We need a two-armed robot that works on live 10 kV lines from an aerial-lift bucket, so that no lineman has to be up there. It will strip conductors and fit clamps and covers while the crew steers it from the ground. We plan on 30 a year, sold complete with the bucket. The boom is the truck's: it comes in at 45° in plan and ends in four M12 bolts on 120 × 185 mm. The bucket keeps its usual outside, 720 × 890 mm below the rim and 808 mm high.

Each arm must carry 5 kg in its gripper at full reach, and reach at least 1.6 m from shoulder to fingertips. The gripper should open to 75 mm. The wrists end in ISO 9409-1-50-4-M6. The robot changes its own tools, with at least five places to park them. It needs a camera that sees ahead and straight up, and whatever carries it must take a 100 N pull at the top. All in, with the bucket, stay under 220 kg and 1.3 m wide with the arms folded; apart from the arms, nothing goes higher than 2 m above the bucket's underside.

It works outdoors, in rain too. Nothing conductive may run down to the truck, and it has to last 4 hours at 400 W on 48 V. Insulate each arm from the platform for 17.5 kV at 20 mm of creepage a kV, and leave at least 100 mm between the platform's metal and the boom's. The ground crew can stop it at any time; then the motors must be dead within 0.2 s and the arms must stay up. The platform must lift off for service. We have a normal machine and fabrication shop with electronics assembly, and regular suppliers for castings, forgings, plastics, rubber, composites, sheet metal, printing and coating.

The designer's answer:

**1. What the arm has to hold**

The worst case is an arm stretched level with 5 kg in the fingers. The payload then sits 1.75 m from the shoulder axis: 5 × 9.81 × 1.75 = 86 N m. I estimate another 150 N m for the links.

| Joint | Needed, N m (estimate) | Rated / peak, N m |
|---|---|---|
| Shoulder | 235 | 270 / 459 |
| Elbow | 106 | 120 / 217 |
| Wrist 1 | 35 | 45 / 70 |

The lengths are 665 mm from shoulder to elbow and 545 mm on to the wrist. The last two wrist axes and the tool add √(551² + 117²) = 563 mm, which makes 1,773 mm to the fingertips.

**2. Where the voltage is stopped**

One long insulating rod at each gripper would be simplest. But a rod with 400 mm bare instead of 165 mm takes wrist 1 from 35 to about 49 N m, above its 45. So the rod stays short, the arms count as live, and there are more breaks in series:

- **Gripper to wrist:** a bought glass-epoxy live-working tube, 32 mm across, with 165 mm between the metal at its ends.
- **Arm to deck:** a laminate pedestal 141 mm high. Bare, it gives at most 141 mm of creepage where 350 mm is asked. A smooth one of 350 mm would lift the arms by 209 mm. Five bonded EPDM sheds give just over 400 mm at the same height.
- **Deck to boom:** two laminate bars, 139 mm bare.

Copper would bridge the pedestal, so an isolating converter inside it passes the power, and fibres carry bus and stop signals. The converter's side alone gives 135 mm of creepage where 350 mm is asked, so the 15 mm gap round it is cast full of soft polyurethane. It bonds to the converter's epoxy and the pedestal's laminate, which silicone doesn't surely do, and leaves no surface to creep along. The gripper has no wires either: a motor in the coupler turns an acetal shaft inside the rod.

**3. Holding the deck without leaning on a plastic wall**

Both shoulders at peak put 2 × 459 = 918 N m into the deck. Clamps on the rim alone would pass that into a 7 mm polyethylene wall, which creeps. So a steel subframe, with the two laminate bars in it, runs from the boom's backing plate to the deck, and the ten rim clamps only steady it.

The two beams are 120 × 40 × 3 mm box tube, 621 mm long. The worst pull is sideways: 918 N m over the 240 mm between the beams puts 3.8 kN on one of them. With its half of the 150 kg above, that gives (2,375 + 457) N m / 26,000 mm³ = 109 MPa, less than a third of the yield of S355. The weld at its root and the bending of the 12 mm backing plate have yet to be worked out. Steel sleeves keep the boom bolts from squeezing the bucket's wall.

**4. Two arms and a mast in one width**

The arm bases stand 636 mm apart. Each shoulder reaches 276 mm inward, which leaves 14.5 mm to the 55 mm mast, and about 7 mm as a cap's edge swings past. A metal mast that close to live arms would defeat the pedestals, so tube and socket are laminate and the clamping screws nylon. The mast's walls hold no metal above a low shoe on the deck. The cables run inside the 5 mm wall.

**5. One joint in three sizes**

Each joint has a 120:1 strain wave gear with a crossed-roller bearing, a frameless motor, a brake and two encoder rings.

- **Motor:** the largest gives 3 N m: 3 × 120 × 0.75 = 270 N m at the joint. 60°/s means 1,200 rpm.
- **Brake:** 3 N m × 120 = 360 N m, against 235 to hold.
- **Bearing:** allows 480 N m of tilt at the base joint, which carries the whole arm's moment: 459 N m at the shoulder's peak, to which the arm's sideways offset has still to be added.
- **Harness:** runs through the hollow shafts, so none hangs outside near a conductor.

The links are aluminium tubes, 108 × 3 and 80 × 2.5 mm, with bonded and pinned ends. At peak torque the upper one sees 459 N m / 25,300 mm³ = 18 MPa. Each housing's side neck takes a spigot with an O-ring and radial screws under a silicone band. One screw stands 8° off its pitch, so a seam closes one way only.

**6. A tool change with no extra motor**

The wrist does it. Eight bayonet pins lock with a turn of 22.5°, and two sprung latches hold that turn. The shelf has six seats. Two pegs in each push the latches back, and two sprung catches hold the tool down while the wrist draws off its seal.

In the gripper a lead screw moves a crosshead, which swings parallel links. Its pads open to 2 × (14 + 66 sin 32° − 7.1) = 84 mm. At a friction of 0.4, 5 kg needs 61 N a finger; I expect about 160 N.

**7. Power and stopping**

Two 48 V, 20 Ah packs hold 1,920 Wh. They hang in a tray under the deck and come out through a hatch. A stop from the ground, from the button or from a lost link opens two contactors and darkens the stop fibres. The brakes close in about 40 ms. The arm motors' torque ends after about 120 ms, so the arm is never loose in between.

The camera's pan and tilt drives run on 12 V from ahead of the contactors and would stay live, so a relay in the safety receiver cuts their feed. It opens in about 20 ms. The 1,000 µF behind it hold 0.07 J, which an estimated 1 W uses up in another 70 ms: about 0.09 s in all.

**8. How it is made at 30 a year**

- **Joint housings, elbow bends:** sand-cast A356, machined at the seats. 360 housings a year pay for patterns but not for dies, and the barrel with its side neck is mostly hollow.
- **Motor cases, shields, flanges, tube ends, couplers:** turned aluminium, drilled in jigs.
- **Gripper bodies, links, fingers:** milled 7075.
- **Caps, head shell, small covers:** sintered PA12, with no tooling.
- **Deck covers:** vacuum-formed ASA. **Bucket and bin:** rotomoulded HDPE.
- **Deck, shelf, brackets:** laser-cut plate. **Subframe:** sawn tube, welded.
- **Pedestals, bars, mast:** phenolic laminate, sealed with anti-tracking paint, but bare in the pedestals' bores where the polyurethane bonds.
- **Bought:** gears, motors, brakes, bearings, seals, insulating rods, packs, converters, contactors, safety receiver, computer, radio and camera.

**9. Order of assembly**

1. Build each motor cartridge on the bench, slide it into its housing, then add seal, output flange, board and encoder ring.
2. Bolt subframe, boom bracket and bin to the bucket.
3. Fit the pedestals to the deck and pour the polyurethane round their converters, then fit mast foot, tray and shelf. Lower it by its four hoist eyes and set the rim clamps.
4. Put in the electrics through the hatch. Fit the front cover, screw the deck to the subframe through plugged holes, then fit the rear cover.
5. Build each arm from the base outward: plug the harness, close the seam, stretch on the band, close the cap.
6. Fit couplers and tools, raise the mast, zero the joints and test the insulation.

For service the rear cover opens the hatch, and the deck lifts off with its front cover on.

**10. Check against the brief**

| Target | Verdict |
|---|---|
| 5 kg at full reach | within every rated torque by estimate, but without sleeves; to be tested with them on |
| Strip conductors, fit clamps and covers, steered from the ground | not shown: grippers, camera and radio are drawn, but the stripping and clamp tools and the ground station have yet to be designed |
| Reach 1.6 m | met, 1.77 m |
| Gripper 75 mm | met, 84 mm |
| Wrist and boom interfaces, bucket size | met: four M6 on a 50 mm circle; four M12 on 120 × 185 mm at 45°; 720 × 890 × 808 mm |
| Five parking places | met, six |
| Camera ahead and straight up | met, tilts from 45° down to 90° up |
| 100 N at the mast's top | tube at 5 MPa; if the plug takes no share, the head's two nylon pins see 100 × 273 / 27.5 / 25 = 40 MPa of shear, too near wet nylon's strength, so they must be thicker; pan drive to be tested |
| 220 kg | 213 kg estimated from the pieces, without cables, sleeves and working tools; to be weighed |
| 1.3 m wide | met, 1,147 mm from bin lid to clamp knobs; with shoulders turned inward the arms fold inside that, within 318 + 95 = 413 mm of the middle |
| 2 m high | met, 1,776 mm over the screws on the camera's hood |
| 4 h at 400 W | 1,600 of 1,920 Wh; to be tested in the cold |
| 350 mm of creepage at the arms | met over the sheds, just over 400 mm; missed where a wet front cover, fibre lead or mast bypasses them; inside the pedestal, bonded polyurethane leaves no surface to creep along beside the converter's 135 mm; that path, the converter's heat and the mast's wall are to be tested |
| 100 mm from platform to boom | met, about 125 mm from the tray's screws to the backing plate |
| Nothing conductive to the truck | met: batteries and radio |
| Motors dead in 0.2 s, arms held | arms and grippers about 0.12 s, the camera's pan and tilt drives about 0.09 s, both from when the receiver acts; the radio's delay has to be worked out and may add 0.08 s at most; to be tested |
| Rain | missed until front cover, fibre leads and mast no longer bypass the arms' insulation; then to be tested |
| Platform lifts off | met: four M8 screws and ten clamps let go, four eyes lift it |

Weak spots, and what must change:

- The short rods leave the arms live, so neighbouring phases must be covered before work starts, and tools may be changed only clear of the lines, as the shelf is metal. As the robot fits those covers itself, its arms must wear insulating sleeves rated for the line. Their weight has to be worked out: the joints' spare torque, the motors' heat and the 7 kg left for sleeves, cables and working tools limit them.
- The front cover leaves 25 mm of air round each arm's base. With the cover wet, that gap is what counts, so the insulation test has to be done wet. The cover must stay low and clear of the pedestals; the gap has to be worked out, and the deck there sealed against rain. Each arm's fibre lead bypasses the sheds as well, with about 170 mm of wet plastic between cover and arm; it needs 350 mm, on a way that has to be worked out with the cover.
- The shoulders pass the mast closely, and the controller's limits have to keep them off it. A wet mast also brings the deck's voltage within 7 mm of them: it must move well clear of their sweep, to where the camera still sees the work.

I have yet to put seven changes into the model that follows, to sleeves, front cover, fibre leads, mast, head pins, working tools and ground station, and all seven hold up its release.

design.py (build123d, millimetres) builds the pieces and their assembly, and ends with product, the parts list, where each made piece names the folder of its shop programs. Its other words: bodies: what moves as one, the first standing still; joins: how the copies of a body hold; joints: a tree, each at 0 in the pose drawn; stops: copies that meet at the end of a range; loops: pins that close a linkage; couples: gears, screws, belts and cables; cables: drawn only; order: each copy with the way it comes from, and how far; show: about six seconds of the product at work; stands: false if it is held, hung or bolted down; mounted: what a wall, door or bench holds; part_of: the larger machine; yearly: how many are made in a year; spec: the ratings, loads, sizes and flows of such a product; drives: what moves each axis; tools: tool points with their payload; tolerances: datums, sizes and fits that matter, by piece. Part 1 of 4:

FILE: design.py
"""Dual-arm live-line robot on an insulated boom bucket. The front, with the tool shelf, is +x; z = 0 is the bucket's underside."""

import math
from collections import defaultdict

from build123d import *


class Sizes:
    """A group of named sizes."""

    def __init__(self, **sizes):
        self.__dict__.update(sizes)


# ---------------------------------------------------------------- threads
PITCH = {2.5: 0.45, 3: 0.5, 4: 0.7, 5: 0.8, 6: 1, 8: 1.25, 10: 1.5, 16: 1.5}
TAP_DRILL = {2.5: 2.05, 3: 2.5, 4: 3.3, 5: 4.2, 6: 5, 8: 6.8, 10: 8.5, 16: 14.5}
CLEAR = {2.5: 2.9, 3: 3.4, 4: 4.5, 5: 5.5, 6: 6.6, 8: 9, 10: 11}
CAP_HEAD = {2.5: 4.5, 3: 5.5, 4: 7, 5: 8.5, 6: 10, 8: 13, 10: 16}
SUNK_HEAD, SUNK_BY = 2.24, 0.3  # ISO 10642: head over thread; depth of the head under a round face
PRESS, BOND, LEAD_IN = 0.02, 0.06, 0.5  # interference, play for retaining compound, chamfer
EDGE_BREAK = 0.4  # on the cut edges of plates that are too large to tumble

# ---------------------------------------------------------------- bucket
BUCKET = Sizes(x=720, y=890, top=808, wall=7, belly=60, edge=20, rim=30, ledge=788, drain=8)
BIN = Sizes(x0=-230, x1=260, lobe=-262, lobe_z=(270, 400), z0=233, top=708, out=142, out_low=103, step_z=(560, 592), corner=36, edge=10, wall=5)
BIN_BOLTS = [(x, z) for x in (-160, 190) for z in (330, 670)]
LID = Sizes(t=10, over=15, plug=5, play=1)
LID_CATCH = Sizes(magnet=20, h=6, out=66, w=30, t=2, r=2, below=15, leg=80, lanyard=(-140, 45))
BOOM = Sizes(z=489, w=100, h=150, wall=4, length=480, slew=45, plate=(300, 260, 12), flange=(160, 225, 15), flange_bolts=(120, 185), flange_hole=13.5)
BOOM_BOLTS = [(y, z) for y in (-120, 0, 120) for z in (-105, 105)]
WALL_SLEEVE = 20  # steel, so that the boom bolts do not clamp the plastic wall
SUBFRAME = Sizes(x=280, y=120, w=120, h=40, wall=3, pad=(140, 60, 10), screws=70, socket=70, play=0.3)  # takes the arms' moment from the deck to the boom, past the bucket's wall

# ---------------------------------------------------------------- deck
DECK = Sizes(x0=-530, x1=422, y=510, z=838, t=12, corner=20)
DECK_TOP = DECK.z + DECK.t
HATCH = Sizes(length=330, width=640, corner=8, kerb=10)  # under the rear cover; all that is in the tray comes out through it
GLANDS = {"near": (120, -94), "far": (120, 94), "stop": (120, 0)}
KEY_AT, CHARGE_AT = (-450, 60), (-450, 130)  # under the deck's overhang
BAR = Sizes(w=30, wall=5, corner=2, side=700, end=860, side_y=461, end_x=376, screws=(-0.42, 0.06, 0.42))
POST = Sizes(w=24, length=81, thread=22, screw_z=769, side_y=490, end_x=405)
SIDE_POSTS = [(15 + k * 225, s * POST.side_y) for s in (-1, 1) for k in (-1, 0, 1)]
END_POSTS = [(s * POST.end_x, k * 252) for s in (1, -1) for k in (-1, 1)]
GUIDE = Sizes(w=26, length=41)
GUIDES = [(15 + k * 120, s * POST.side_y) for s in (-1, 1) for k in (-1, 1)] + [(s * POST.end_x, k * 430) for s in (1, -1) for k in (-1, 1)]
CLAMP_SCREW, THRUST_PAD = Sizes(side=80, end=160, knob=20), Sizes(d=25, h=12, floor=4)
EYE = Sizes(xs=(-438, 341), y=521, rod=10, span=36, top=900, block=(60, 50, 25), block_y=507, screw_y=493, screw_x=16)
ANTENNA = Sizes(at=(-497, -420), d=13, length=198)
COVER = Sizes(wall=3, gap=1.5, skirt=868, seam=17, corner=22, edge=8)
FRONT_COVER = Sizes(top=994, x0=74, x1=348, y=455, heel=-30, recess_z=971, recess_x=175, recess_y=70, posts=[(x, s * 435) for x in (100, 326) for s in (-1, 1)])
ARM_HOLE = 240  # in the front cover: 25 mm of air all round an arm's base, which no drop bridges
REAR_COVER = Sizes(top=946, x0=-444, y=474, bevel_z=917, bevel_x=-290, bevel_y=440, posts=[(x, s * 390) for x in (-405, -40) for s in (-1, 1)])
COVER_POST_D, GROMMET_AT, STOP_AT, RESET_AT = 14, (219, 94), (0, 908), (-28, 884)
KEY_HOLE = 20  # plugged, in the front cover, over each screw that holds the deck to the subframe
STRUT = Sizes(t=10, ys=(-375, -125, 125, 375), x=412, knee=(545, 652), w=18, knuckle=(546, 607, 15), arm=17, tip=672, screws=(398, 414), heel=625, shelf_screws=(572, 600))
SHELF = Sizes(x0=556, x1=680, y=388, z=622, t=4, seats=6, pitch=115, seat_x=644, seat=71.5, mouth=44)

# ---------------------------------------------------------------- electrics under the deck
TRAY = Sizes(x=-167, length=330, width=660, depth=90, flange=32, lip=30, t=3, r=3, relief=10, screws=(-130, 0, 130))
TRAY_FLOOR = DECK.z - TRAY.depth + TRAY.t
UNITS = {  # size over the feet, thread, pitch of the screws, places on the tray's floor
    "Battery": Sizes(size=(320, 170, 170), screw=6, pitch=(304, 120), at=[(0, -228), (0, 228)]),
    "Computer": Sizes(size=(200, 140, 55), screw=4, pitch=(188, 110), at=[(-62, -68)]),
    "Converter": Sizes(size=(110, 60, 36), screw=4, pitch=(98, 0), at=[(-107, 40)]),
    "Radio": Sizes(size=(110, 60, 26), screw=4, pitch=(98, 0), at=[(-107, 108)]),
    "Contactor": Sizes(size=(80, 56, 66), screw=4, pitch=(68, 0), at=[(110, -95), (110, 95)]),
    "Safety receiver": Sizes(size=(80, 120, 40), screw=4, pitch=(68, 90), at=[(-5, 75)]),
}
STRAP, STUB = Sizes(span=160, w=25, rise=18, t=3), Sizes(d=10, length=120, y=45)  # a battery's handle; the safety receiver's antenna
ISOLATOR = Sizes(d=110, h=135, screws=80, lead=30)  # stands in each pedestal; its top is at the arm's potential
ARM_UNITS = {name: Sizes(size=(80, 34, 24), screw=4, pitch=(68, 0), at=[(0, y)]) for name, y in (("Fibre coupler", -22), ("Brake chopper", 22))}  # on the isolator
UNIT_FOOT, CLINCH = 5, {4: (5.4, 7.9, 2), 6: (8.7, 11, 4)}  # a clinch nut's shank, body and height
POWER_BOARD = Sizes(size=(120, 100), pitch=(110, 90), at=(103, 0), t=1.6)
POWER_HEADERS = {  # each duty has a header that takes no other's plug: size, and x, y, d of its large holes
    "Battery connector": Sizes(size=(15.5, 8.2, 20), holes=[(-3.6, 0, 4.5), (3.6, 0, 4.5)]),  # XT60: minus at its chamfered end, -x
    "Contactor connector": Sizes(size=(12.5, 12.6, 24), holes=[(-8.02, -3.175, 3), (8.02, -3.175, 3), *((x, y, 1.8) for x in (-2.85, 2.85) for y in (-2.85, 2.85))]),  # Mega-Fit 2x2
    "Arm feed connector": Sizes(size=(6.8, 12.6, 24), holes=[(-6.17, -3.175, 3), (6.17, -3.175, 3), (0, -2.85, 1.8), (0, 2.85, 1.8)]),  # Mega-Fit 2x1
    "Converter connector": Sizes(size=(5.4, 9.6, 22), holes=[]),  # Mini-Fit 2x1
    "Key connector": Sizes(size=(6.7, 7.4, 14), holes=[]),  # Micro-Fit 2x1
}
POWER_PLUGS = {"battery 1": ("Battery connector", -48, -24, 90), "battery 2": ("Battery connector", -48, 24, 270), "contactors": ("Contactor connector", 0, -36, 90),
               "near arm": ("Arm feed connector", 48, -24, 0), "far arm": ("Arm feed connector", 48, 24, 180), "converter": ("Converter connector", -36, 40, 270), "key": ("Key connector", -18, 40, 270)}

# ---------------------------------------------------------------- mast
# The shoulders pass close to the mast, so it is an insulator from its shoe to the head, with no metal in its walls; its cables run inside it
MAST = Sizes(x=238, w=55, wall=5, z0=880, top=1500, play=1, socket_top=1068, plate=120, plate_t=8, bolts=96, knobs=(1017, 1052), rest=(-16, 876))
MAST_SHOE = Sizes(w=80, wall=4, h=60, bond=0.15)
MAST_FOOT, MAST_SOCKET = DECK_TOP + MAST.plate_t, MAST_SHOE.w - 2 * (MAST_SHOE.wall + MAST_SHOE.bond)
SOCKET_WALL = (MAST_SOCKET - MAST.w - MAST.play) / 2
GUARD = Sizes(z0=1122, length=375, w=46, out=18, wall=2.5)
TILT_SENSOR = Sizes(z=1445, size=(20, 40, 66), pitch=54)
PAN = Sizes(x=244, length=69, top=1597, plug=24, pin=(4, 12), pin_press=0.1, pin_z=1488, d=44, body=46, horn=28, horn_h=9, seal=7, screws=24, horn_screws=18)
NECK = Sizes(d=36, bore=24, length=31, web=4, screws=30)
HEAD = Sizes(z=1629, band=(59, 105), top=144, size=(160, 150), foot=(76, 72), crown=(70, 66), corner=5, wall=2.5, shift=6, draft=2.5, posts=((-18, -20), (-18, 20)), drains=(-24, 30))
HOOD = Sizes(seam=61, lip=5)  # smoked, as dark as the shell
VISOR = Sizes(t=2, sunk=0.2, start=12, margin=7, land=3, seal=(130, 3, 1.8))  # in the lower front facet, right up to the hood, so that nothing opaque crosses the view ahead
CAMERA = Sizes(at=(36, 82), size=(25, 80, 25), screws=45, plug=8, servo=(34, 23, 20), horn=16)

# ---------------------------------------------------------------- arms
ARM_X, ARM_Y, BASE_SEAM = 219, 318, 1061
UPPER_ARM, FOREARM, ELBOW_OFFSET, ELBOW_NECK = 665, 545, 75, 80
BASE = Sizes(z=991, flange=190, flange_t=12, bolts=170, pilot=140, socket_z=1024, scallop=24, dowel=(8, 24), deck_hole=8.1)  # deck_hole: takes up the scatter of the dowels' pitch
BARREL_NUT = Sizes(d=14, length=20, depth=28, screw=50)  # in the pedestal
SHEDS = Sizes(count=5, first=22, pitch=24, out=28, top_out=33, root=6, tip=2, wall=3, bond=0.1)
UPPER_TUBE, FORE_TUBE = Sizes(d=108, wall=3, lap=35), Sizes(d=80, wall=2.5, lap=30)
TUBE_PIN_Z = 15  # from each end of a tube; the pins set the link's twist while it is bonded
ROOT_COLLAR, END_COLLAR = 30, 8
POSE = {"near": (-2, 76.7, 115, -78.3, -90, -45), "far": (1.8, -34.8, -81, -25.8, 90, 85)}  # J1 to J6; J2 = 0 is upright, J3 = 0 is straight
RANGES, SPEEDS = (170, 110, 140, 170, 120, 180), (60, 60, 60, 90, 90, 90)  # the controller's limits; it also keeps the arms off the covers and the mast, and 120 mm from its sensor, pan drive and camera
AXES = ("base", "shoulder", "elbow", "wrist 1", "wrist 2", "wrist 3")
LINKS = ("turret", "upper arm", "forearm", "wrist link 1", "wrist link 2", "tool")

# A joint's z runs from the seam into its housing; its neck points along +x. All inside sizes
SEAM_GAP, COLLAR, BAND_T, RIM_SLOPE, CAP_WALL, GASKET_T, GASKET_GAP = 1, 6, 2.5, 20, 2.5, 2, 1.3
CAST_STOCK, GEAR_RATIO, SPIGOT_PLAY, GEAR_PLAY, SHIELD_PLAY = 2, 120, 0.1, 0.05, 0.03
CAP_SEAT = Sizes(d=6, depth=1.5)  # the spot faces on which the cap stands
O_RING = Sizes(cord=1.5, groove=2.2, less=2.5, spigot_z=-2.1)  # less: of the groove's diameter, for 15 to 17% of squeeze
LIP_SEAL = Sizes(section=5, width=4, flinger=1.5, squeeze=0.2)  # the running seal of a joint, behind a flinger on its flange
DOWEL = Sizes(d=4, length=8, slot=5, depth=4.5, inset=6)  # inset: of a gear's dowel, from the wall of the flexspline's cup
ODD_SCREW = 8  # one radial screw stands so many degrees off its pitch, so that a seam closes one way only
DRIVE_FLAT, SPRING_ROOM, SHAFT_NOSE = 0.7, 0.8, 3
BEARING_6805, BEARING_6803 = (25, 37, 7, 28.8, 6805), (17, 26, 5, 19.9, 6803)  # bore, outside, width, shoulder, series
CIRCLIP_24, CIRCLIP_16 = (22.9, 1.2), (15.2, 1)  # DIN 471: groove, thickness
SHAFT_BORE, ENCODER_SEAT, FLANGE_PILOT, FLANGE_WEB = 11, 14.5, 20, 8
CABLE_TUBE = Sizes(d=10, bore=7, end=9, press=0.05, bush=(12, 6))
ENCODER = Sizes(d=29, t=1.6, gap=1.3, hub=(17, 5.5), screw_angle=97)  # gap: from a ring to the board, for a read head 0.9 high
HARNESS = Sizes(d=4, clamp_z=(10, 14), leg=7)
BOARD = Sizes(d=62, bore=12, t=1.6, screws=40, spacer=7, plugs=48, plug_h=14, read_heads=22.5, turn=30)
CAP_ANGLES, TIE_ANGLE, LEAD_ANGLE, LEAD_LEAN = (60, 180, 300), 30, -20, 24
NECK_PLUG, SHAFT_PLUG, MOTOR_PLUG = CAP_ANGLES


def joint_sizes(**given):
    j = Sizes(**given)
    j.neck_d, j.seat_d, j.room_d = j.d - 2, j.d - 2 * BAND_T, j.d - 2 * j.wall
    j.cup_d, j.boss_r = j.spigot - 2 * j.spigot_wall, j.room_d / 2 - 2.5
    j.flange_z = COLLAR + 1 + j.screw  # the gear's flange, behind its screw heads
    j.seat_z = j.flange_z + j.flange_t
    j.ring_z = j.seat_z + 2 * j.screw + 4
    j.gear_z = COLLAR + j.gear_length  # the gear's back
    j.stator_z = j.gear_z + j.bearing[2] + 1
    j.case_z = j.stator_z + j.stator_length + 3
    j.shield_z = j.case_z + j.bearing[2]
    j.brake_z = j.shield_z + j.brake_length
    j.board_z = j.brake_z + BOARD.spacer
    j.rotor_seat = j.bearing[0] + 2
    j.case_bore, j.shield_pilot = j.stator_d + BOND, j.stator_d + BOND - SHIELD_PLAY
    j.lead_r = (j.stator_d - j.lead[0]) / 2 - 1.5  # where the lead leaves the stator's end face
    j.seal_seat, j.spigot_seal_d = j.seal_d + 2 * LIP_SEAL.section, j.spigot - O_RING.less
    j.hub_z = j.board_z + BOARD.t + ENCODER.gap  # the face of the output's encoder ring
    j.flat = (j.bearing[0] - 1) / 2 - DRIVE_FLAT  # from the axis
    j.hubs = (j.gear_z - 13, j.gear_z - 3), (j.shield_z + 2, j.brake_z + 0.5)  # the seats of wave generator and brake disc
    return j


# motor: what it gives for long in its shut housing, at 16 kPa on the rotor's face
# rated: within what the motor gives through the gear at 75%, and the gear's limit for average torque; peak: its limit for repeated peaks; tilt: what its bearing allows
LARGE = joint_sizes(name="Shoulder", size=32, d=150, wall=5, length=182, rim=135, crown=10, neck_z=86, neck=94, band=14, spigot=132, spigot_wall=8, radial=(5, 16, 8),
                    gear_d=138, body_d=112, gear_length=55, flange_t=10, output_d=98, hub=20, spline_d=80, pilot=86, screw=6, screw_length=20, gear_bolts=(125, 8), output_bolts=84,
                    case_d=108, stator_d=90, gap_d=58, stator_length=41, tie=(5, 70, 99), bearing=BEARING_6805, brake_d=80, brake_length=18,
                    seal_d=130, circlip=CIRCLIP_24, lead=(5, 8), rated=270, peak=459, tilt=480, motor=3, brake=3, grams=(1900, 1050, 200, 700, 250, 395, 50))
MEDIUM = joint_sizes(name="Elbow", size=25, d=116, wall=4.5, length=144, rim=100, crown=10, neck_z=62, neck=84, band=12, spigot=100, spigot_wall=7, radial=(4, 12, 8),
                     gear_d=107, body_d=85, gear_length=40, flange_t=10, output_d=74, hub=17, spline_d=62, pilot=68, screw=5, screw_length=20, gear_bolts=(96, 8), output_bolts=60,
                     case_d=85, stator_d=70, gap_d=46, stator_length=31, tie=(4, 55, 77.5), bearing=BEARING_6803, brake_d=62, brake_length=13,
                     seal_d=100, circlip=CIRCLIP_16, lead=(3.2, 6), rated=120, peak=217, tilt=220, motor=1.35, brake=1.5, grams=(900, 480, 100, 300, 135, 200, 25))
SMALL = joint_sizes(name="Wrist", size=17, d=88, wall=4, length=135, rim=93, crown=7, neck_z=59, neck=58, band=12, spigot=73, spigot_wall=7, radial=(4, 12, 6),
                    gear_d=79, body_d=62, gear_length=34, flange_t=8, output_d=54, hub=14, spline_d=43, pilot=48, screw=4, screw_length=16, gear_bolts=(71, 6), output_bolts=44,
                    case_d=62, stator_d=50, gap_d=32, stator_length=25, tie=(3, 50, 56), bearing=BEARING_6803, brake_d=48, brake_length=13,
                    seal_d=72, circlip=CIRCLIP_16, lead=(2.4, 5), rated=45, peak=70, tilt=80, motor=0.5, brake=0.6, grams=(400, 220, 45, 115, 45, 110, 12))
JOINTS = (LARGE, LARGE, MEDIUM, SMALL, SMALL, SMALL)
UPPER_SPAN, FORE_SPAN = UPPER_ARM - LARGE.neck - MEDIUM.neck, FOREARM - ELBOW_NECK - SMALL.neck
# Sections of the elbow bend: x, z of its inner side, x, z of its outer side
ELBOW_ROWS = [(57, 0, -57, 0), (57, -13, -57, -13), (57.5, -21, -54, -47), (60, -27, -24, -96), (63, -30.5, 24, -116), (68, -32, 62, -118), (80, -32, 80, -118)]
ELBOW_WALLS = (9, 9, 5.5, 5, 5.5, 8.5, 8.5)

# ---------------------------------------------------------------- tool: z runs out from the last seam
ISO_FLANGE = Sizes(length=14, recess=31.5, depth=6, circle=50, thread=14, pin=6)  # ISO 9409-1-50-4-M6
COUPLER = Sizes(foot_d=88, foot_top=38, floor=8, spigot=64, lap=15, collar=6, d=70, cavity=48, cone=(94, 119), nose=38, wall=(80, 90), motor_d=42, motor_z=32, motor_screws=20,
                pilot=48, deck=86, nose_screws=58, seals=(34.1, 88.1))
# The wrist changes a tool by itself: it sinks onto the tool in the shelf, turns by half a pitch of its pins and lifts
BAYONET = Sizes(count=8, pin=(5, 16), z=29, groove=55.4, notch=8, turn=22.5)
LATCH = Sizes(circle=79, angle=45, body=(6, 20), press=0.03, pin=4, stroke=5)
# Two catches in each seat hold a tool down while the wrist draws off its seal: the locked foot's round rim holds them back, and the unlocked foot's flats let them over the collar.
CATCH = Sizes(w=20, h=13, screws=13, play=0.2, flat=2.4, flat_angle=90, lead_in=(2.1, 3.8))
BREATHER = Sizes(d=9, h=4, thread=6, z=25)  # on one of the flats; no air is shut in between foot and tool
CONTACTS = Sizes(d=28, h=6, stem=14, seat=15.5, pocket=29, target=30, face=22.7, pitch=3, poles=5)  # poles, from the middle: 48 V, return, CAN high, CAN low, ENABLE
COUPLER_LID = Sizes(play=0.15, bond=0.2, lap=3, seal_z=26.5)
ROD = Sizes(d=32, wall=3, top=304, ferrule=37, ferrule_length=32, shaft=12, socket=6, socket_depth=12, slot=3, slot_depth=7, shaft_z=(86, 314))
ADAPTER = Sizes(plug=20, flange=56, flange_z=314, bore=13, seal=(19, 5), screws=(40, 24))
PALM = Sizes(z=322, top=394, w=96, t=36, slot=14.2, floor=338, cover=(112, 17), cover_screws=(26, 332))
LINKAGE = Sizes(inner=(14, 384), outer=(36, 358), length=66, lever=22, head=10, t=14, boss=6, pin=5, seat=4.97, shut=-6, open=32, pose=24)  # angles from the rod's axis
FINGER = Sizes(t=24, pad=(10, 42), face=-5.1, back=6, pad_t=2)
CROSSHEAD = Sizes(w=35, h=18, notch=8.4)
SPINDLE = Sizes(d=8, tail=6, tail_z=298, collar=12, thread_z=336, top=376, pin_z=306, bearing=(10, 26, 8, 15.1, 6000), abutment=21)
LEVER_LEVEL = (LINKAGE.shut + LINKAGE.open) / 2

UP, DOWN = (Align.CENTER, Align.CENTER, Align.MIN), (Align.CENTER, Align.CENTER, Align.MAX)
FLIP = Rot(180, 0, 0)


# ================================================================ features
def sin(degrees):
    return math.sin(math.radians(degrees))


def cos(degrees):
    return math.cos(math.radians(degrees))


def facing(point, way):
    """A place on a face; its z points out of the work."""
    return Location(Plane(origin=point, z_dir=way))


def circle_of(d, count, z, start=0, down=False):
    """Places on a bolt circle."""
    return [Rot(0, 0, start + k * 360 / count) * Pos(d / 2, 0, z) * (FLIP if down else Pos()) for k in range(count)]


def round_the(d, count, z):
    """Places round a barrel, looking outward."""
    return [Rot(0, 0, (k + 0.5) * 360 / count) * Pos(d / 2, 0, z) * Rot(0, 90, 0) for k in range(count)]


def grid(px, py, z=0, down=False):
    """Two or four places about the middle."""
    return [Pos(x, y, z) * (FLIP if down else Pos()) for x in sorted({-px / 2, px / 2}) for y in sorted({-py / 2, py / 2})]


def drill(places, d, depth, above=0):
    with Locations([p * Pos(0, 0, above) for p in places]):
        Cylinder(d / 2, depth + above, align=DOWN, mode=Mode.SUBTRACT)


def tap(places, d, depth):
    """A blind thread, with its core hole three pitches deeper."""
    drill(places, d, depth)
    drill(places, TAP_DRILL[d], depth + 3 * PITCH[d])


def ream(places, d, depth):
    """A blind H7 hole, with its pilot hole 0.5 mm deeper."""
    drill(places, d, depth)
    drill(places, d - 0.2, depth + 0.5)


def countersink(places, d, depth, above=0.2):
    """Holes for ISO 10642 screws."""
    top = SUNK_HEAD * d / 2 + SUNK_BY + above
    drill(places, CLEAR[d], depth)
    with Locations([p * Pos(0, 0, above) for p in places]):
        Cone(d / 2, top, top - d / 2, align=DOWN, mode=Mode.SUBTRACT)


def outline(points, plane=Plane.XY):
    """A face from its corners; a third number rounds that corner."""
    with BuildSketch() as sketch:
        Polygon(*[p[:2] for p in points], align=None)
        for x, y, r in (p for p in points if len(p) > 2):
            fillet(sketch.vertices().sort_by_distance((x, y, 0))[0], r)
    face = sketch.sketch.face()
    return plane * (face if face.normal_at().Z > 0 else -face)


def turned(points):
    """Revolves (diameter, z) corners about z; a third number chamfers that corner."""
    corners, path = [Vector(p[0] / 2, p[1]) for p in points], []
    for k, (p, here) in enumerate(zip(points, corners)):
        beside = (corners[k - 1], corners[(k + 1) % len(points)])
        path += [here + (other - here).normalized() * p[2] for other in beside] if len(p) > 2 else [here]
    revolve(outline([(p.X, p.Y) for p in path], Plane.XZ), Axis.Z)


def break_edges(part):
    """Chamfers a plate's outline and openings on both faces."""
    chamfer(part.faces().filter_by(Axis.Z).edges(), EDGE_BREAK)


def ring(outside, inside, z0, z1):
    with BuildPart() as part:
        turned([(inside, z0), (outside, z0), (outside, z1), (inside, z1)])
    return part.part


def rounded_box(x0, x1, y, z, r):
    """A level section with round corners, for lofts."""
    return outline([(x0, -y, r), (x1, -y, r), (x1, y, r), (x0, y, r)], Plane.XY.offset(z))


# ================================================================ joints
def neck_frame(j):
    return Location(Plane(origin=(j.neck, 0, j.neck_z), x_dir=(0, 0, 1), z_dir=(1, 0, 0)))


def rim_plane(j, lift=0):
    """The slanted face between housing and cap; it rises toward the neck."""
    return Plane(origin=(0, 0, j.rim), x_dir=(cos(RIM_SLOPE), 0, sin(RIM_SLOPE)), z_dir=(-sin(RIM_SLOPE), 0, cos(RIM_SLOPE))).offset(lift)


def cap_bosses(j):
    """Where the axes of the cap's screws meet the rim."""
    return [Pos(j.boss_r * cos(a), j.boss_r * sin(a), j.rim + j.boss_r * cos(a) * sin(RIM_SLOPE) / cos(RIM_SLOPE)) for a in CAP_ANGLES]


def cap_seats(j):
    return [p * Pos(0, 0, -CAP_SEAT.depth) for p in cap_bosses(j)]


def radial_places(j, d, frame=Pos()):
    return [frame * Rot(0, 0, ODD_SCREW * (k == 0)) * p for k, p in enumerate(round_the(d, j.radial[2], -j.band / 2))]


def gear_places(j, z):
    return circle_of(*j.gear_bolts, z, 180 / j.gear_bolts[1], down=True)


def output_places(j, z):
    return circle_of(j.output_bolts, 8, z, 22.5, down=True)


def output_dowel(j):
    """Clocks a flange on its gear; z looks into the gear. It stands over the cup's floor, where an anvil backs the hub while it is pressed in."""
    return Pos(DOWEL.inset - j.spline_d / 2, 0, COLLAR)


def dowel_slot(j):
    """Radial, so that the pilot alone centres the flange."""
    with BuildSketch(output_dowel(j)) as sketch:
        SlotOverall(DOWEL.slot, DOWEL.d)
    return sketch.sketch


def tie_places(j, z):
    return circle_of(j.tie[2], 4, z, TIE_ANGLE)


def neck_cut(j):
    """What is machined off a neck: the spigot's bore and the band's seat."""
    with BuildPart() as part:
        turned([(0, -j.band - 1), (j.spigot, -j.band - 1), (j.spigot, -LEAD_IN), (j.spigot + 2 * LEAD_IN, 0), (j.seat_d, 0), (j.seat_d, -j.band), (j.d + 2, -j.band), (j.d + 2, 5), (0, 5)])
    return part.part


def housing_skin(j, stock=0):
    """The outside as cast: barrel and neck, blended."""
    with BuildPart() as part:
        with Locations((0, 0, SEAM_GAP - stock)):
            Cylinder(j.d / 2, j.length + 20, align=UP, rotation=(0, 0, 180))
        with Locations(neck_frame(j) * Pos(0, 0, stock)):
            Cylinder(j.neck_d / 2, j.neck + stock, align=DOWN)
        fillet(part.edges().filter_by(GeomType.BSPLINE), 3)
        split(bisect_by=rim_plane(j, stock), keep=Keep.BOTTOM)
    return part.part


def housing_room(j, reach=30):
    """The cored inside, running out past all three ends."""
    mouth, waist = j.gear_d - 2 * CAST_STOCK, j.body_d + 2 - 2 * CAST_STOCK
    with BuildPart() as side:
        with Locations(neck_frame(j) * Pos(0, 0, -j.band - 1)):
            Cylinder(j.neck_d / 2 - j.wall, j.neck - j.band - 1, align=DOWN)
        Cylinder(j.d / 2, j.ring_z + 1, align=UP, mode=Mode.SUBTRACT)
    with BuildPart() as bosses:
        with Locations([p * Pos(0, 0, 6) for p in cap_bosses(j)]):
            Cylinder(4.5, 22, align=DOWN)
        split(bisect_by=rim_plane(j, CAST_STOCK), keep=Keep.BOTTOM)
    with BuildPart() as part:
        top = j.rim + j.d / 5 + reach
        turned([(0, -reach), (mouth, -reach), (mouth, j.seat_z - CAST_STOCK), (waist, j.seat_z - CAST_STOCK), (waist, j.ring_z), (j.room_d, j.ring_z), (j.room_d, top), (0, top)])
        add(side.part)
        with Locations(neck_frame(j) * Pos(0, 0, reach)):
            Cylinder(j.spigot / 2 - CAST_STOCK, reach + j.band + 2, align=DOWN)
        add(bosses.part, mode=Mode.SUBTRACT)
    return part.part


def make_housing(j):
    skin, room, neck, seat = housing_skin(j), housing_room(j), neck_cut(j), j.gear_d + GEAR_PLAY
    with BuildPart() as mouth:
        turned([(0, 0), (j.seal_seat + 2 + 2 * LEAD_IN, 0), (j.seal_seat, SEAM_GAP + LEAD_IN), (j.seal_seat, COLLAR), (seat, COLLAR),
                (seat, j.seat_z), (j.body_d + 2, j.seat_z), (j.body_d + 2, j.ring_z + 0.5), (0, j.ring_z + 0.5)])
    with BuildPart() as part:
        add(skin)
        add([room, mouth.part, neck_frame(j) * neck], mode=Mode.SUBTRACT)
        countersink(radial_places(j, j.seat_d, neck_frame(j)), j.radial[0], 9)
        drill(gear_places(j, j.seat_z), j.screw, j.ring_z - j.seat_z + 1)
        drill(cap_bosses(j), CAP_SEAT.d, CAP_SEAT.depth, above=2)
        tap(cap_seats(j), 3, 8)
    return part.part


def make_cap(j):
    with BuildPart() as ledge:
        turned([(j.room_d - 6, 0), (j.d - 1, 0), (j.d - 1, j.length), (j.room_d - 6, j.length)])
        split(bisect_by=rim_plane(j, GASKET_GAP), keep=Keep.TOP)
        split(bisect_by=rim_plane(j, GASKET_GAP + CAP_WALL), keep=Keep.BOTTOM)
    with BuildPart() as lip:  # centres the cap in the housing
        turned([(j.room_d - 6, 0), (j.room_d - 2, 0), (j.room_d - 2, j.length), (j.room_d - 6, j.length)])
        split(bisect_by=rim_plane(j, -2), keep=Keep.TOP)
        split(bisect_by=rim_plane(j, GASKET_GAP + 1), keep=Keep.BOTTOM)
        drill(cap_bosses(j), 13, 10, above=10)
    with BuildPart() as room:
        Cylinder(j.d / 2 - CAP_WALL, j.length - CAP_WALL, align=UP)
        fillet(room.edges().sort_by(Axis.Z)[-1], j.crown - CAP_WALL)
        with Locations([p * Pos(0, 0, -5) for p in cap_bosses(j)]):
            Cylinder(5, j.length, align=UP, mode=Mode.SUBTRACT)
    with BuildPart() as part:
        Cylinder(j.d / 2, j.length, align=UP)
        fillet(part.edges().sort_by(Axis.Z)[-1], j.crown)
        add(room.part, mode=Mode.SUBTRACT)
        split(bisect_by=rim_plane(j, GASKET_GAP), keep=Keep.TOP)
        add([ledge.part, lip.part])
        with Locations(cap_seats(j)):  # feet, which set the gasket's squeeze
            Cone(CAP_SEAT.d / 2 - 0.5, CAP_SEAT.d / 2, 6, align=UP)
        drill(cap_screws(j), CLEAR[3], 10)
        drill(cap_screws(j), 6.6, 0, above=j.length)
    return part.part


def cap_screws(j):
    return [p * Pos(0, 0, 4.5) for p in cap_bosses(j)]


def make_gasket(j):
    """Closed-cell EPDM, squeezed by 35%. It lies flat on the slanted rim, so it is an ellipse."""
    ears = [(j.boss_r * cos(a) / cos(RIM_SLOPE), j.boss_r * sin(a)) for a in CAP_ANGLES]
    with BuildPart() as part:
        with BuildSketch():
            Ellipse((j.d / 2 - 0.2) / cos(RIM_SLOPE), j.d / 2 - 0.2)
            Ellipse(j.room_d / 2 / cos(RIM_SLOPE), j.room_d / 2, mode=Mode.SUBTRACT)
            with Locations(ears):
                Circle(5.2)
                Circle(CAP_SEAT.d / 2 + 0.2, mode=Mode.SUBTRACT)
        extrude(amount=GASKET_T)
    return part.part


def make_band(j):
    """Silicone, stretched over the radial screws."""
    return ring(j.d - 1, j.seat_d - 1, -j.band, 0)


def groove_corners(d, floor, z):
    low, high = z - O_RING.groove / 2, z + O_RING.groove / 2
    return [(d, low), (floor, low), (floor, high), (d, high)]


def spigot_corners(j):
    """The spigot that enters a neck, with the groove of its seal."""
    d = j.spigot - SPIGOT_PLAY
    return [(j.cup_d, -j.band, LEAD_IN), (d, -j.band, LEAD_IN), *groove_corners(d, j.spigot_seal_d, O_RING.spigot_z), (d, 0)]


def collar_corners(j):
    """An output flange's flinger, the land on which the lip seal runs, and its pilot in the gear."""
    flinger, pilot = j.seal_seat - 1, FLANGE_PILOT - 0.02
    return [(flinger, 0), (flinger, LIP_SEAL.flinger), (j.seal_d, LIP_SEAL.flinger), (j.seal_d, COLLAR, 1), (pilot, COLLAR), (pilot, COLLAR + 4, LEAD_IN), (CABLE_TUBE.end, COLLAR + 4, LEAD_IN)]


def make_output_flange(j):
    web, slot = COLLAR - FLANGE_WEB, dowel_slot(j)
    with BuildPart() as part:
        turned([(CABLE_TUBE.end, web), (j.cup_d, web), *spigot_corners(j), *collar_corners(j)])
        extrude(slot, -DOWEL.depth, mode=Mode.SUBTRACT)
        drill(output_places(j, web), CLEAR[j.screw], FLANGE_WEB)
        drill(radial_places(j, j.spigot), j.radial[0], j.spigot_wall + 1, above=1)
    return part.part


def make_tool_flange(j=SMALL):
    """ISO 9409-1-50-4-M6."""
    f, slot = ISO_FLANGE, dowel_slot(j)
    with BuildPart() as part:
        turned([(CABLE_TUBE.end, f.depth - f.length), (f.recess, f.depth - f.length), (f.recess, -f.length, LEAD_IN), (j.seat_d, -f.length, LEAD_IN), (j.seat_d, 0), *collar_corners(j)])
        extrude(slot, -DOWEL.depth, mode=Mode.SUBTRACT)
        drill(output_places(j, -f.length), 7.6, f.length + COLLAR - FLANGE_WEB)
        drill(output_places(j, -f.length), CLEAR[j.screw], f.length + COLLAR)
        tap(circle_of(f.circle, 4, -f.length, 45, down=True), 6, f.thread)
        drill([Pos(f.circle / 2, 0, -f.length) * FLIP], f.pin, 8)
    return part.part


def make_cable_tube(j):
    """Pressed into the flange up to its shoulder, and borne by a bush in the rotor shaft; its tip carries the output's encoder ring."""
    t, foot, tip = CABLE_TUBE, COLLAR - FLANGE_WEB, j.hub_z + ENCODER.t + ENCODER.hub[1]
    with BuildPart() as part:
        turned([(t.bore, foot, 0.3), (t.end + t.press, foot, 0.3), (t.end + t.press, COLLAR + 4), (t.d, COLLAR + 4), (t.d, j.hub_z), (t.end - 0.02, j.hub_z), (t.end - 0.02, tip, 0.3), (t.bore, tip, 0.3)])
    return part.part


def bush_z(j):
    return j.board_z - 2 - CABLE_TUBE.bush[1]


def make_harness_clamp():
    """Stands on two of the board's screws and holds the harness over the tube, so that it twists along the tube and not at its plug."""
    (z0, z1), feet = HARNESS.clamp_z, circle_of(BOARD.screws, 3, HARNESS.clamp_z[1])[:2]
    with BuildPart() as part:
        with BuildSketch(Plane.XY.offset(z0)):
            Circle(HARNESS.leg / 2 + 2)
            for foot in feet:
                SlotCenterPoint(tuple(foot.position / 2)[:2], (0, 0), HARNESS.leg)
            Circle(HARNESS.d / 2, mode=Mode.SUBTRACT)
            Rectangle(HARNESS.leg, 0.75 * HARNESS.d, rotation=240, align=(Align.MIN, Align.CENTER), mode=Mode.SUBTRACT)
        extrude(amount=z1 - z0)
        with Locations(feet):
            Cylinder(HARNESS.leg / 2, z1, align=DOWN)
        drill(feet, CLEAR[3], z1)
    return part.part


def lead_notch(j, root):
    """Open to the rim, so that shield and brake go on past the stator's lead, which stays inside the case's outline on its way through the housing."""
    with BuildSketch() as sketch:
        SlotCenterPoint((j.case_d / 2, 0), (root, 0), j.lead[1])
    return Rot(0, 0, LEAD_ANGLE) * sketch.sketch


def make_motor_case(j):
    bore, seat, width = j.case_bore, j.bearing[1], j.bearing[2]
    with BuildPart() as part:
        turned([(seat - 3, j.gear_z - 2), (j.pilot - 0.02, j.gear_z - 2, LEAD_IN), (j.pilot - 0.02, j.gear_z), (j.case_d, j.gear_z), (j.case_d, j.case_z, LEAD_IN), (bore, j.case_z, LEAD_IN),
                (bore, j.stator_z), (j.stator_d - 4, j.stator_z), (j.stator_d - 4, j.gear_z + width), (seat, j.gear_z + width, LEAD_IN), (seat, j.gear_z), (seat - 3, j.gear_z)])
        drill(tie_places(j, j.case_z), CLEAR[j.tie[0]], j.case_z - j.gear_z)
    return part.part


def make_end_shield(j):
    pilot, seat, floor, notch = j.shield_pilot, j.bearing[1] + 0.02, j.shield_z - 2 + SPRING_ROOM, lead_notch(j, j.lead_r)
    with BuildPart() as part:
        turned([(seat, j.case_z - 2, LEAD_IN), (pilot, j.case_z - 2, LEAD_IN), (pilot, j.case_z), (j.case_d, j.case_z), (j.case_d, j.shield_z, LEAD_IN), (seat - 4, j.shield_z), (seat - 4, floor), (seat, floor)])
        drill(tie_places(j, j.shield_z), CLEAR[j.tie[0]], j.bearing[2])
        extrude(notch, j.shield_z, mode=Mode.SUBTRACT)
    return part.part


def drive_flat(j, z0, z1, mode=Mode.ADD):
    """The flat that carries the torque between the rotor shaft and a hub with a D bore."""
    with Locations((-j.flat, 0, z0)):
        Box(1, 10, z1 - z0, align=(Align.MAX, Align.CENTER, Align.MIN), mode=mode)


def make_rotor_shaft(j):
    """From the front: circlip, wave generator, bearing, collar, magnet rotor, bearing, brake hub, encoder ring; in its rear end the cable tube's bush."""
    journal, hub, seat, front, rear = j.bearing[0] + 0.01, j.bearing[0] - 1 + PRESS, j.rotor_seat - BOND, j.gear_z + j.bearing[2], j.case_z - 2
    (start, shoulder), (brake, ring_z), end, stop = *j.hubs, j.board_z - 2, j.stator_z + 2
    nose, groove, bush = start - SHAFT_NOSE, start - j.circlip[1] - 0.1, CABLE_TUBE.bush[0]
    with BuildPart() as part:
        turned([(SHAFT_BORE, nose), (hub, nose, 0.3), (hub, groove), (j.circlip[0], groove), (j.circlip[0], start), (hub, start), (hub, shoulder), (journal, shoulder, 0.3), (journal, front),
                (j.rotor_seat, front), (j.rotor_seat, front + 1), (j.rotor_seat + 3, front + 1), (j.rotor_seat + 3, stop), (seat, stop), (seat, rear, 0.3), (journal, rear), (journal, brake, 0.3),
                (hub, brake), (hub, ring_z, 0.3), (ENCODER_SEAT - BOND, ring_z), (ENCODER_SEAT - BOND, end, 0.3), (bush, end, 0.3), (bush, bush_z(j)), (SHAFT_BORE, bush_z(j))])
        for z0, z1 in ((nose, shoulder), j.hubs[1]):
            drive_flat(j, z0, z1, Mode.SUBTRACT)
    return part.part


def make_driver_board():
    with BuildPart() as part:
        with BuildSketch():
            Circle(BOARD.d / 2)
            Circle(BOARD.bore / 2, mode=Mode.SUBTRACT)
            with PolarLocations(BOARD.screws / 2, 3, -BOARD.turn):
                Circle(1.6, mode=Mode.SUBTRACT)
        extrude(amount=BOARD.t)
    return part.part


# ---------------------------------------------------------------- bought parts of a joint
# A reducer's outside diameter and flange circle are those of its size; its length, output circle and D bore are to order
def race(j, play):
    """The crossed-roller track between the gear's two rings."""
    middle = COLLAR + 2 + j.hub / 3
    return [(j.output_d + play, middle - 2), (j.output_d + play + 4, middle), (j.output_d + play, middle + 2)]


def make_circular_spline(j):
    back = COLLAR + j.hub + 0.5
    with BuildPart() as part:
        turned([(j.output_d + 0.2, COLLAR + 1), (j.body_d, COLLAR + 1), (j.body_d, j.flange_z), (j.gear_d - 0.02, j.flange_z), (j.gear_d - 0.02, j.seat_z, 0.3), (j.body_d, j.seat_z), (j.body_d, j.gear_z, LEAD_IN),
                (j.pilot, j.gear_z), (j.pilot, j.gear_z - 2.5), (j.spline_d + 0.2, j.gear_z - 2.5), (j.spline_d + 0.2, back), (j.output_d + 0.2, back), *race(j, 0.2)[::-1]])
        drill(gear_places(j, j.flange_z), CLEAR[j.screw], j.flange_t)
        drill(tie_places(j, j.gear_z), j.tie[0], tie_depth(j))
    return part.part


def tie_depth(j):
    return j.tie[1] - (j.shield_z + 3 - j.gear_z) + 2


def make_flexspline(j):
    back = COLLAR + j.hub
    with BuildPart() as part:
        turned([(FLANGE_PILOT, COLLAR), (j.output_d, COLLAR), *race(j, 0), (j.output_d, back), (j.spline_d, back), (j.spline_d, j.gear_z - 3), (j.spline_d - 1.5, j.gear_z - 3),
                (j.spline_d - 1.5, back), (12, back), (12, COLLAR + 5), (FLANGE_PILOT, COLLAR + 5)])
        drill(output_places(j, COLLAR), j.screw, j.screw_length - FLANGE_WEB + 2)
        drill([output_dowel(j) * FLIP], DOWEL.d, DOWEL.length / 2)
    return part.part


def make_wave_generator(j):
    (z0, z1), bore = j.hubs[0], j.bearing[0] - 1
    with BuildPart() as part:
        turned([(bore, z0), (bore + 7, z0), (bore + 7, z0 + 2), (j.spline_d - 1.7, z0 + 2), (j.spline_d - 1.7, z1), (bore, z1)])
        drive_flat(j, z0, z1)
    return part.part


def make_stator(j):
    z0, z1 = j.stator_z, j.stator_z + j.stator_length
    with BuildPart() as part:
        turned([(j.gap_d, z0, 1), (j.stator_d, z0), (j.stator_d, z1, LEAD_IN), (j.gap_d, z1, 1)])
    return part.part


def make_rotor(j):
    return ring(j.gap_d - 1, j.rotor_seat, j.stator_z + 2, j.stator_z + j.stator_length - 2)


def make_brake(j):
    z, bore, room, notch = j.shield_z, j.bearing[0] + 6, j.brake_d - 8, lead_notch(j, (j.brake_d + j.lead[1]) / 2 + 0.1)
    with BuildPart() as part:
        turned([(bore, z), (j.case_d, z), (j.case_d, z + 3), (j.brake_d, z + 3), (j.brake_d, j.brake_z, LEAD_IN), (bore, j.brake_z), (bore, z + 5.2), (room, z + 5.2), (room, z + 2.8), (bore, z + 2.8)])
        drill(tie_places(j, z + 3), CLEAR[j.tie[0]], 3)
        extrude(notch, j.brake_z, mode=Mode.SUBTRACT)
        drill(circle_of(BOARD.screws, 3, j.brake_z), 3, 6)
    return part.part


def make_brake_disc(j):
    z, bore = j.shield_z, j.bearing[0] - 1
    with BuildPart() as part:
        turned([(bore, z + 2), (bore + 6, z + 2), (bore + 6, z + 3), (j.brake_d - 9, z + 3), (j.brake_d - 9, z + 5), (bore + 6, z + 5), (bore + 6, z + 10), (bore, z + 10)])
        drive_flat(j, z + 2, z + 10)
    return part.part


def make_motor_ring():
    """Its nonius tracks look up at the board's underside."""
    top = BOARD.spacer - ENCODER.gap - 0.5
    with BuildPart() as part:
        turned([(ENCODER_SEAT, 0, LEAD_IN), (20, 0), (20, top - ENCODER.t), (ENCODER.d, top - ENCODER.t), (ENCODER.d, top), (ENCODER_SEAT, top)])
    return part.part


HUB_SCREW = Rot(0, 0, ENCODER.screw_angle) * Pos(ENCODER.hub[0] / 2, 0, ENCODER.t + ENCODER.hub[1] / 2) * Rot(0, 90, 0)
HUB_WALL = (ENCODER.hub[0] - CABLE_TUBE.end) / 2


def make_output_ring():
    """Its nonius tracks look down at the board's top; a set screw holds it, so that it comes off again."""
    top = ENCODER.t + ENCODER.hub[1]
    with BuildPart() as part:
        turned([(CABLE_TUBE.end, 0), (ENCODER.d, 0), (ENCODER.d, ENCODER.t), (ENCODER.hub[0], ENCODER.t), (ENCODER.hub[0], top, 0.3), (CABLE_TUBE.end, top)])
        drill([HUB_SCREW], 3, HUB_WALL + 1)
    return part.part


def make_circlip(j):
    bore, t = j.circlip
    with BuildPart() as part:
        turned([(bore, 0), (bore + 5, 0), (bore + 5, t), (bore, t)])
        Box(bore, 2, t, align=(Align.MAX, Align.CENTER, Align.MIN), mode=Mode.SUBTRACT)
    return part.part


def make_lip_seal(shaft, seat, width):
    """A rotary shaft seal, drawn into its shaft and its seat; its open side looks toward +z."""
    lip, case = shaft - 2 * LIP_SEAL.squeeze, seat + 0.1
    with BuildPart() as part:
        turned([(shaft + 1, 0), (case, 0, 0.3), (case, width), (case - 2, width), (case - 2, 1), (shaft + 3, 1), (shaft + 2, 0.7 * width), (shaft + 0.6, 0.7 * width), (lip, 0.55 * width)])
    return part.part


def make_bearing(bearing, outer):
    bore, outside, width, shoulder, _ = bearing
    return ring(outside, shoulder + 0.2, 0, width) if outer else ring(shoulder, bore, 0, width)


def make_wave_spring(j):
    return ring(j.bearing[1] - 0.4, j.bearing[1] - 4, 0, SPRING_ROOM)


def make_seal(bore):
    with BuildPart() as part:
        Torus((bore + O_RING.cord) / 2, O_RING.cord / 2)
    return part.part


def make_plug(across, along, height):
    with BuildPart() as part:
        Box(across, along, height, align=UP)
        with Locations((across / 2, 0, height - 7)):
            Box(2.4, 3, 6, align=UP)
    return part.part


def make_spacer():
    with BuildPart() as part:
        with BuildSketch():
            RegularPolygon(2.5, 6, major_radius=False)
        extrude(amount=BOARD.spacer)
        Cylinder(1.5, 5, align=DOWN)
        drill([Pos(0, 0, BOARD.spacer)], 3, 5.5)
    return part.part


# ================================================================ links
def make_arm_base(j=LARGE):
    """z = 0 is the first joint's seam."""
    foot = BASE.z - BASE_SEAM
    with BuildPart() as part:
        turned([(j.spigot - 2, foot - 4), (BASE.pilot - 0.1, foot - 4, LEAD_IN), (BASE.pilot - 0.1, foot), (BASE.flange, foot), (BASE.flange, foot + BASE.flange_t, 2), (j.d, foot + BASE.flange_t, 2),
                (j.d, -j.band), (j.seat_d, -j.band), (j.seat_d, 0), (j.spigot, 0, LEAD_IN), (j.spigot, -j.band - 1), (j.spigot - 2, -j.band - 1)])
        drill(base_screws(), BASE.scallop, 0, above=-foot)
        drill(base_screws(), CLEAR[8], BASE.flange_t)
        drill(circle_of(BASE.bolts, 2, foot + BASE.flange_t, 90), BASE.dowel[0], BASE.flange_t)
        countersink(radial_places(j, j.seat_d), j.radial[0], 9)
        drill([base_socket()], 16, 12, above=1)
    return part.part


def base_screws():
    return circle_of(BASE.bolts, 4, BASE.z + BASE.flange_t - BASE_SEAM, 45)


def base_socket():
    return Pos(LARGE.d / 2, 0, BASE.socket_z - BASE_SEAM) * Rot(0, 90, 0)


PEDESTAL_H = BASE.z - DECK_TOP
PEDESTAL_SCREWS = circle_of(BASE.bolts, 4, PEDESTAL_H, 45) + circle_of(BASE.bolts, 4, 0, down=True)
PEDESTAL_DOWELS = circle_of(BASE.bolts, 2, PEDESTAL_H, 90) + circle_of(BASE.bolts, 2, 0, 45, down=True)
BARREL_NUTS = [p * Pos((BASE.flange - BASE.bolts) / 2, 0, -BARREL_NUT.depth) * Rot(0, 90, 0) for p in PEDESTAL_SCREWS]


def make_pedestal():
    """Insulates the arm from the deck: 90 mm lie between its upper and lower screws. They pull on barrel nuts, and dowels take the base joint's torque."""
    with BuildPart() as part:
        turned([(BASE.pilot, 0, 1), (BASE.flange, 0, 1), (BASE.flange, PEDESTAL_H, 1), (BASE.pilot, PEDESTAL_H, 1)])
        drill(PEDESTAL_SCREWS, CLEAR[8], BARREL_NUT.screw - BASE.flange_t + 2)
        ream(PEDESTAL_DOWELS, BASE.dowel[0], BASE.dowel[1] - BASE.flange_t)
        drill(BARREL_NUTS, BARREL_NUT.d, BARREL_NUT.length)
    return part.part


def make_pedestal_sheds():
    """Tracking-resistant EPDM, bonded over the pedestal and its barrel nuts: over 400 mm of creepage, 20 mm a kV. The top shed drips clear of the others."""
    s, bore, top = SHEDS, BASE.flange / 2 + SHEDS.bond, PEDESTAL_H - 1
    trunk, sheds = bore + s.wall, []
    for k in range(s.count):
        z, rim = s.first + k * s.pitch, trunk + (s.top_out if k == s.count - 1 else s.out)
        sheds += [(trunk, z, 1), (rim, z, 0.5), (rim, z + s.tip, 0.5), (trunk, z + s.root, 1)]
    with BuildPart() as part:
        revolve(outline([(bore, 0), (trunk, 0), *sheds, (trunk, top, 2), (bore, top)], Plane.XZ), Axis.Z)
    return part.part


BARREL_THREAD = facing((-BARREL_NUT.d / 2, 0, -BARREL_NUT.length / 2), (-1, 0, 0))


def make_barrel_nut():
    n = BARREL_NUT
    with BuildPart() as part:
        turned([(0, -n.length), (n.d - 0.1, -n.length, LEAD_IN), (n.d - 0.1, 0, LEAD_IN), (0, 0)])
        drill([BARREL_THREAD], 8, n.d)
        Box(n.d, 1.6, 2, align=DOWN, mode=Mode.SUBTRACT)
    return part.part


def tube_pin(d, z):
    return Pos(-d / 2, 0, z) * Rot(0, -90, 0)


def make_tube_end(j, tube, collar):
    """A spigot for a neck at z < 0, a collar, and a plug that is bonded into the tube."""
    plug, end, shoulder = tube.d - 2 * tube.wall - 0.3, collar + tube.lap, min(collar - 2, 18)
    bore, wide = plug - 6, j.cup_d > plug
    inside = [(bore, end, LEAD_IN), (bore, collar - 6), (j.cup_d, shoulder - 4)] if wide else [(bore, end, LEAD_IN), (bore, collar + 2), (j.cup_d, collar - 2)]
    with BuildPart() as part:
        turned([*spigot_corners(j), (j.neck_d, 0), (j.neck_d, shoulder), *([(j.neck_d - 8, collar - 4)] if wide else []),
                (tube.d + 1, collar), (plug, collar), (plug, end, LEAD_IN), *inside])
        drill([tube_pin(plug, collar + TUBE_PIN_Z)], DOWEL.d, 4)
        drill(radial_places(j, j.spigot), j.radial[0], j.spigot_wall + 1, above=1)
    return part.part


def make_tube(tube, length):
    with BuildPart() as part:
        turned([(tube.d - 2 * tube.wall, 0), (tube.d, 0), (tube.d, length), (tube.d - 2 * tube.wall, length)])
        drill([tube_pin(tube.d, z) for z in (TUBE_PIN_Z, length - TUBE_PIN_Z)], DOWEL.d, tube.wall + 1)
    return part.part


ELBOW_END = Location(Plane(origin=(ELBOW_NECK, 0, -ELBOW_OFFSET), x_dir=(0, 0, -1), z_dir=(1, 0, 0)))

def elbow_body(walls, past):
    """The bend, less a wall at each of its sections, run on past both ends."""
    sections = []
    for k, ((xi, zi, xo, zo), wall) in enumerate(zip(ELBOW_ROWS, walls)):
        inner, outer = Vector(xi, 0, zi), Vector(xo, 0, zo)
        across = (inner - outer).normalized()
        plane = Plane(origin=(inner + outer) / 2, x_dir=across, z_dir=across.cross(Vector(0, 1, 0)))
        sections.append(Wire.make_circle((inner - outer).length / 2 - wall, plane.offset(past * ((k == 0) - (k == len(ELBOW_ROWS) - 1)))))
    return Solid.make_loft(sections)


def make_elbow_bend():
    skin, room, big, small = elbow_body([0] * len(ELBOW_ROWS), CAST_STOCK), elbow_body(ELBOW_WALLS, CAST_STOCK + 1), neck_cut(MEDIUM), neck_cut(SMALL)
    with BuildPart() as part:
        add(skin)
        add([room, big, ELBOW_END * small], mode=Mode.SUBTRACT)
        countersink(radial_places(MEDIUM, MEDIUM.seat_d), MEDIUM.radial[0], 8)
        countersink(radial_places(SMALL, SMALL.seat_d, ELBOW_END), SMALL.radial[0], 8)
    return part.part


# ================================================================ tool
def bayonet_pins(d):
    return [Rot(0, 0, LATCH.angle - BAYONET.turn) * p * Rot(0, 90, 0) for p in circle_of(d, BAYONET.count, BAYONET.z)]


def bayonet_notches():
    return circle_of(BAYONET.groove + BAYONET.notch - 1, BAYONET.count, COUPLER.foot_top - COUPLER.lap, LATCH.angle, down=True)


def latch_places(z):
    return circle_of(LATCH.circle, 2, z, LATCH.angle)


def foot_flats():
    return [p * Rot(0, 90, 0) for p in circle_of(COUPLER.foot_d - 2 * CATCH.flat, 2, BREATHER.z, CATCH.flat_angle)]


def foot_screws():
    return circle_of(ISO_FLANGE.circle, 4, ISO_FLANGE.length + COUPLER.floor, 45)


FOOT_FACE, NOTCH_DEPTH = COUPLER.foot_top - 0.1, BAYONET.z - BAYONET.pin[0] / 2 - COUPLER.foot_top + COUPLER.lap + 0.5


def make_coupler_foot():
    """The half of the tool changer that stays on the wrist."""
    c, f = COUPLER, ISO_FLANGE
    floor = f.length + c.floor
    with BuildPart() as part:
        turned([(CONTACTS.stem, f.length - 4), (f.recess - 0.02, f.length - 4, LEAD_IN), (f.recess - 0.02, f.length), (c.foot_d, f.length, LEAD_IN), (c.foot_d, FOOT_FACE, LEAD_IN), (c.spigot, FOOT_FACE, 1),
                (c.spigot, floor), (CONTACTS.pocket, floor, LEAD_IN), (CONTACTS.pocket, CONTACTS.seat), (CONTACTS.stem, CONTACTS.seat)])
        with Locations(foot_flats()):
            Box(c.foot_d, c.foot_d, CATCH.flat + 1, align=UP, mode=Mode.SUBTRACT)
        drill(foot_flats()[1:], 5, (c.foot_d - c.spigot) / 2)
        countersink(foot_screws(), 6, c.floor, above=1)
        drill([Pos(f.circle / 2, 0, floor)], f.pin + 0.1, c.floor)
        drill(bayonet_pins(c.foot_d), BAYONET.pin[0], (c.foot_d - c.spigot) / 2 + 1)
        ream(latch_places(FOOT_FACE), *LATCH.body)
    return part.part


def make_coupler_shell():
    """The tool's half of the changer; it hangs in the shelf by its collar."""
    c, b, start = COUPLER, BAYONET, COUPLER.foot_top - COUPLER.lap
    spigot, low, high, collar = c.spigot - 0.06, b.z - b.pin[0] / 2 - 0.05, b.z + b.pin[0] / 2 + 0.1, c.foot_top + c.collar
    with BuildPart() as part:
        turned([(c.cavity, start, LEAD_IN), (spigot, start, 1), (spigot, low), (b.groove, low), (b.groove, high), (spigot, high), *groove_corners(spigot, c.spigot - O_RING.less, c.seals[0]), (spigot, c.foot_top),
                (c.foot_d, c.foot_top, 0.2), (c.foot_d, collar - CATCH.lead_in[1]), (c.foot_d - 2 * CATCH.lead_in[0], collar), (c.d, collar), (c.d, c.wall[1], 0.3), (c.pilot, c.wall[1], LEAD_IN),
                (c.pilot, c.deck), (ADAPTER.bore, c.deck), (ADAPTER.bore, c.wall[0]), (c.cavity, c.wall[0])])
        drill(bayonet_notches(), b.notch, NOTCH_DEPTH)
        drill(latch_places(collar), LATCH.pin + 0.1, c.collar)
        drill(circle_of(c.motor_screws, 4, c.deck), CLEAR[3], c.deck - c.wall[0])
        tap(nose_screws(c.wall[1]), 4, 10)
    return part.part


def make_latch_body():
    d, length = LATCH.body
    with BuildPart() as part:
        turned([(0, -length), (d + LATCH.press, -length, 0.3), (d + LATCH.press, 0), (LATCH.pin + 0.05, 0), (LATCH.pin + 0.05, -3 * LATCH.stroke), (0, -3 * LATCH.stroke)])
    return part.part
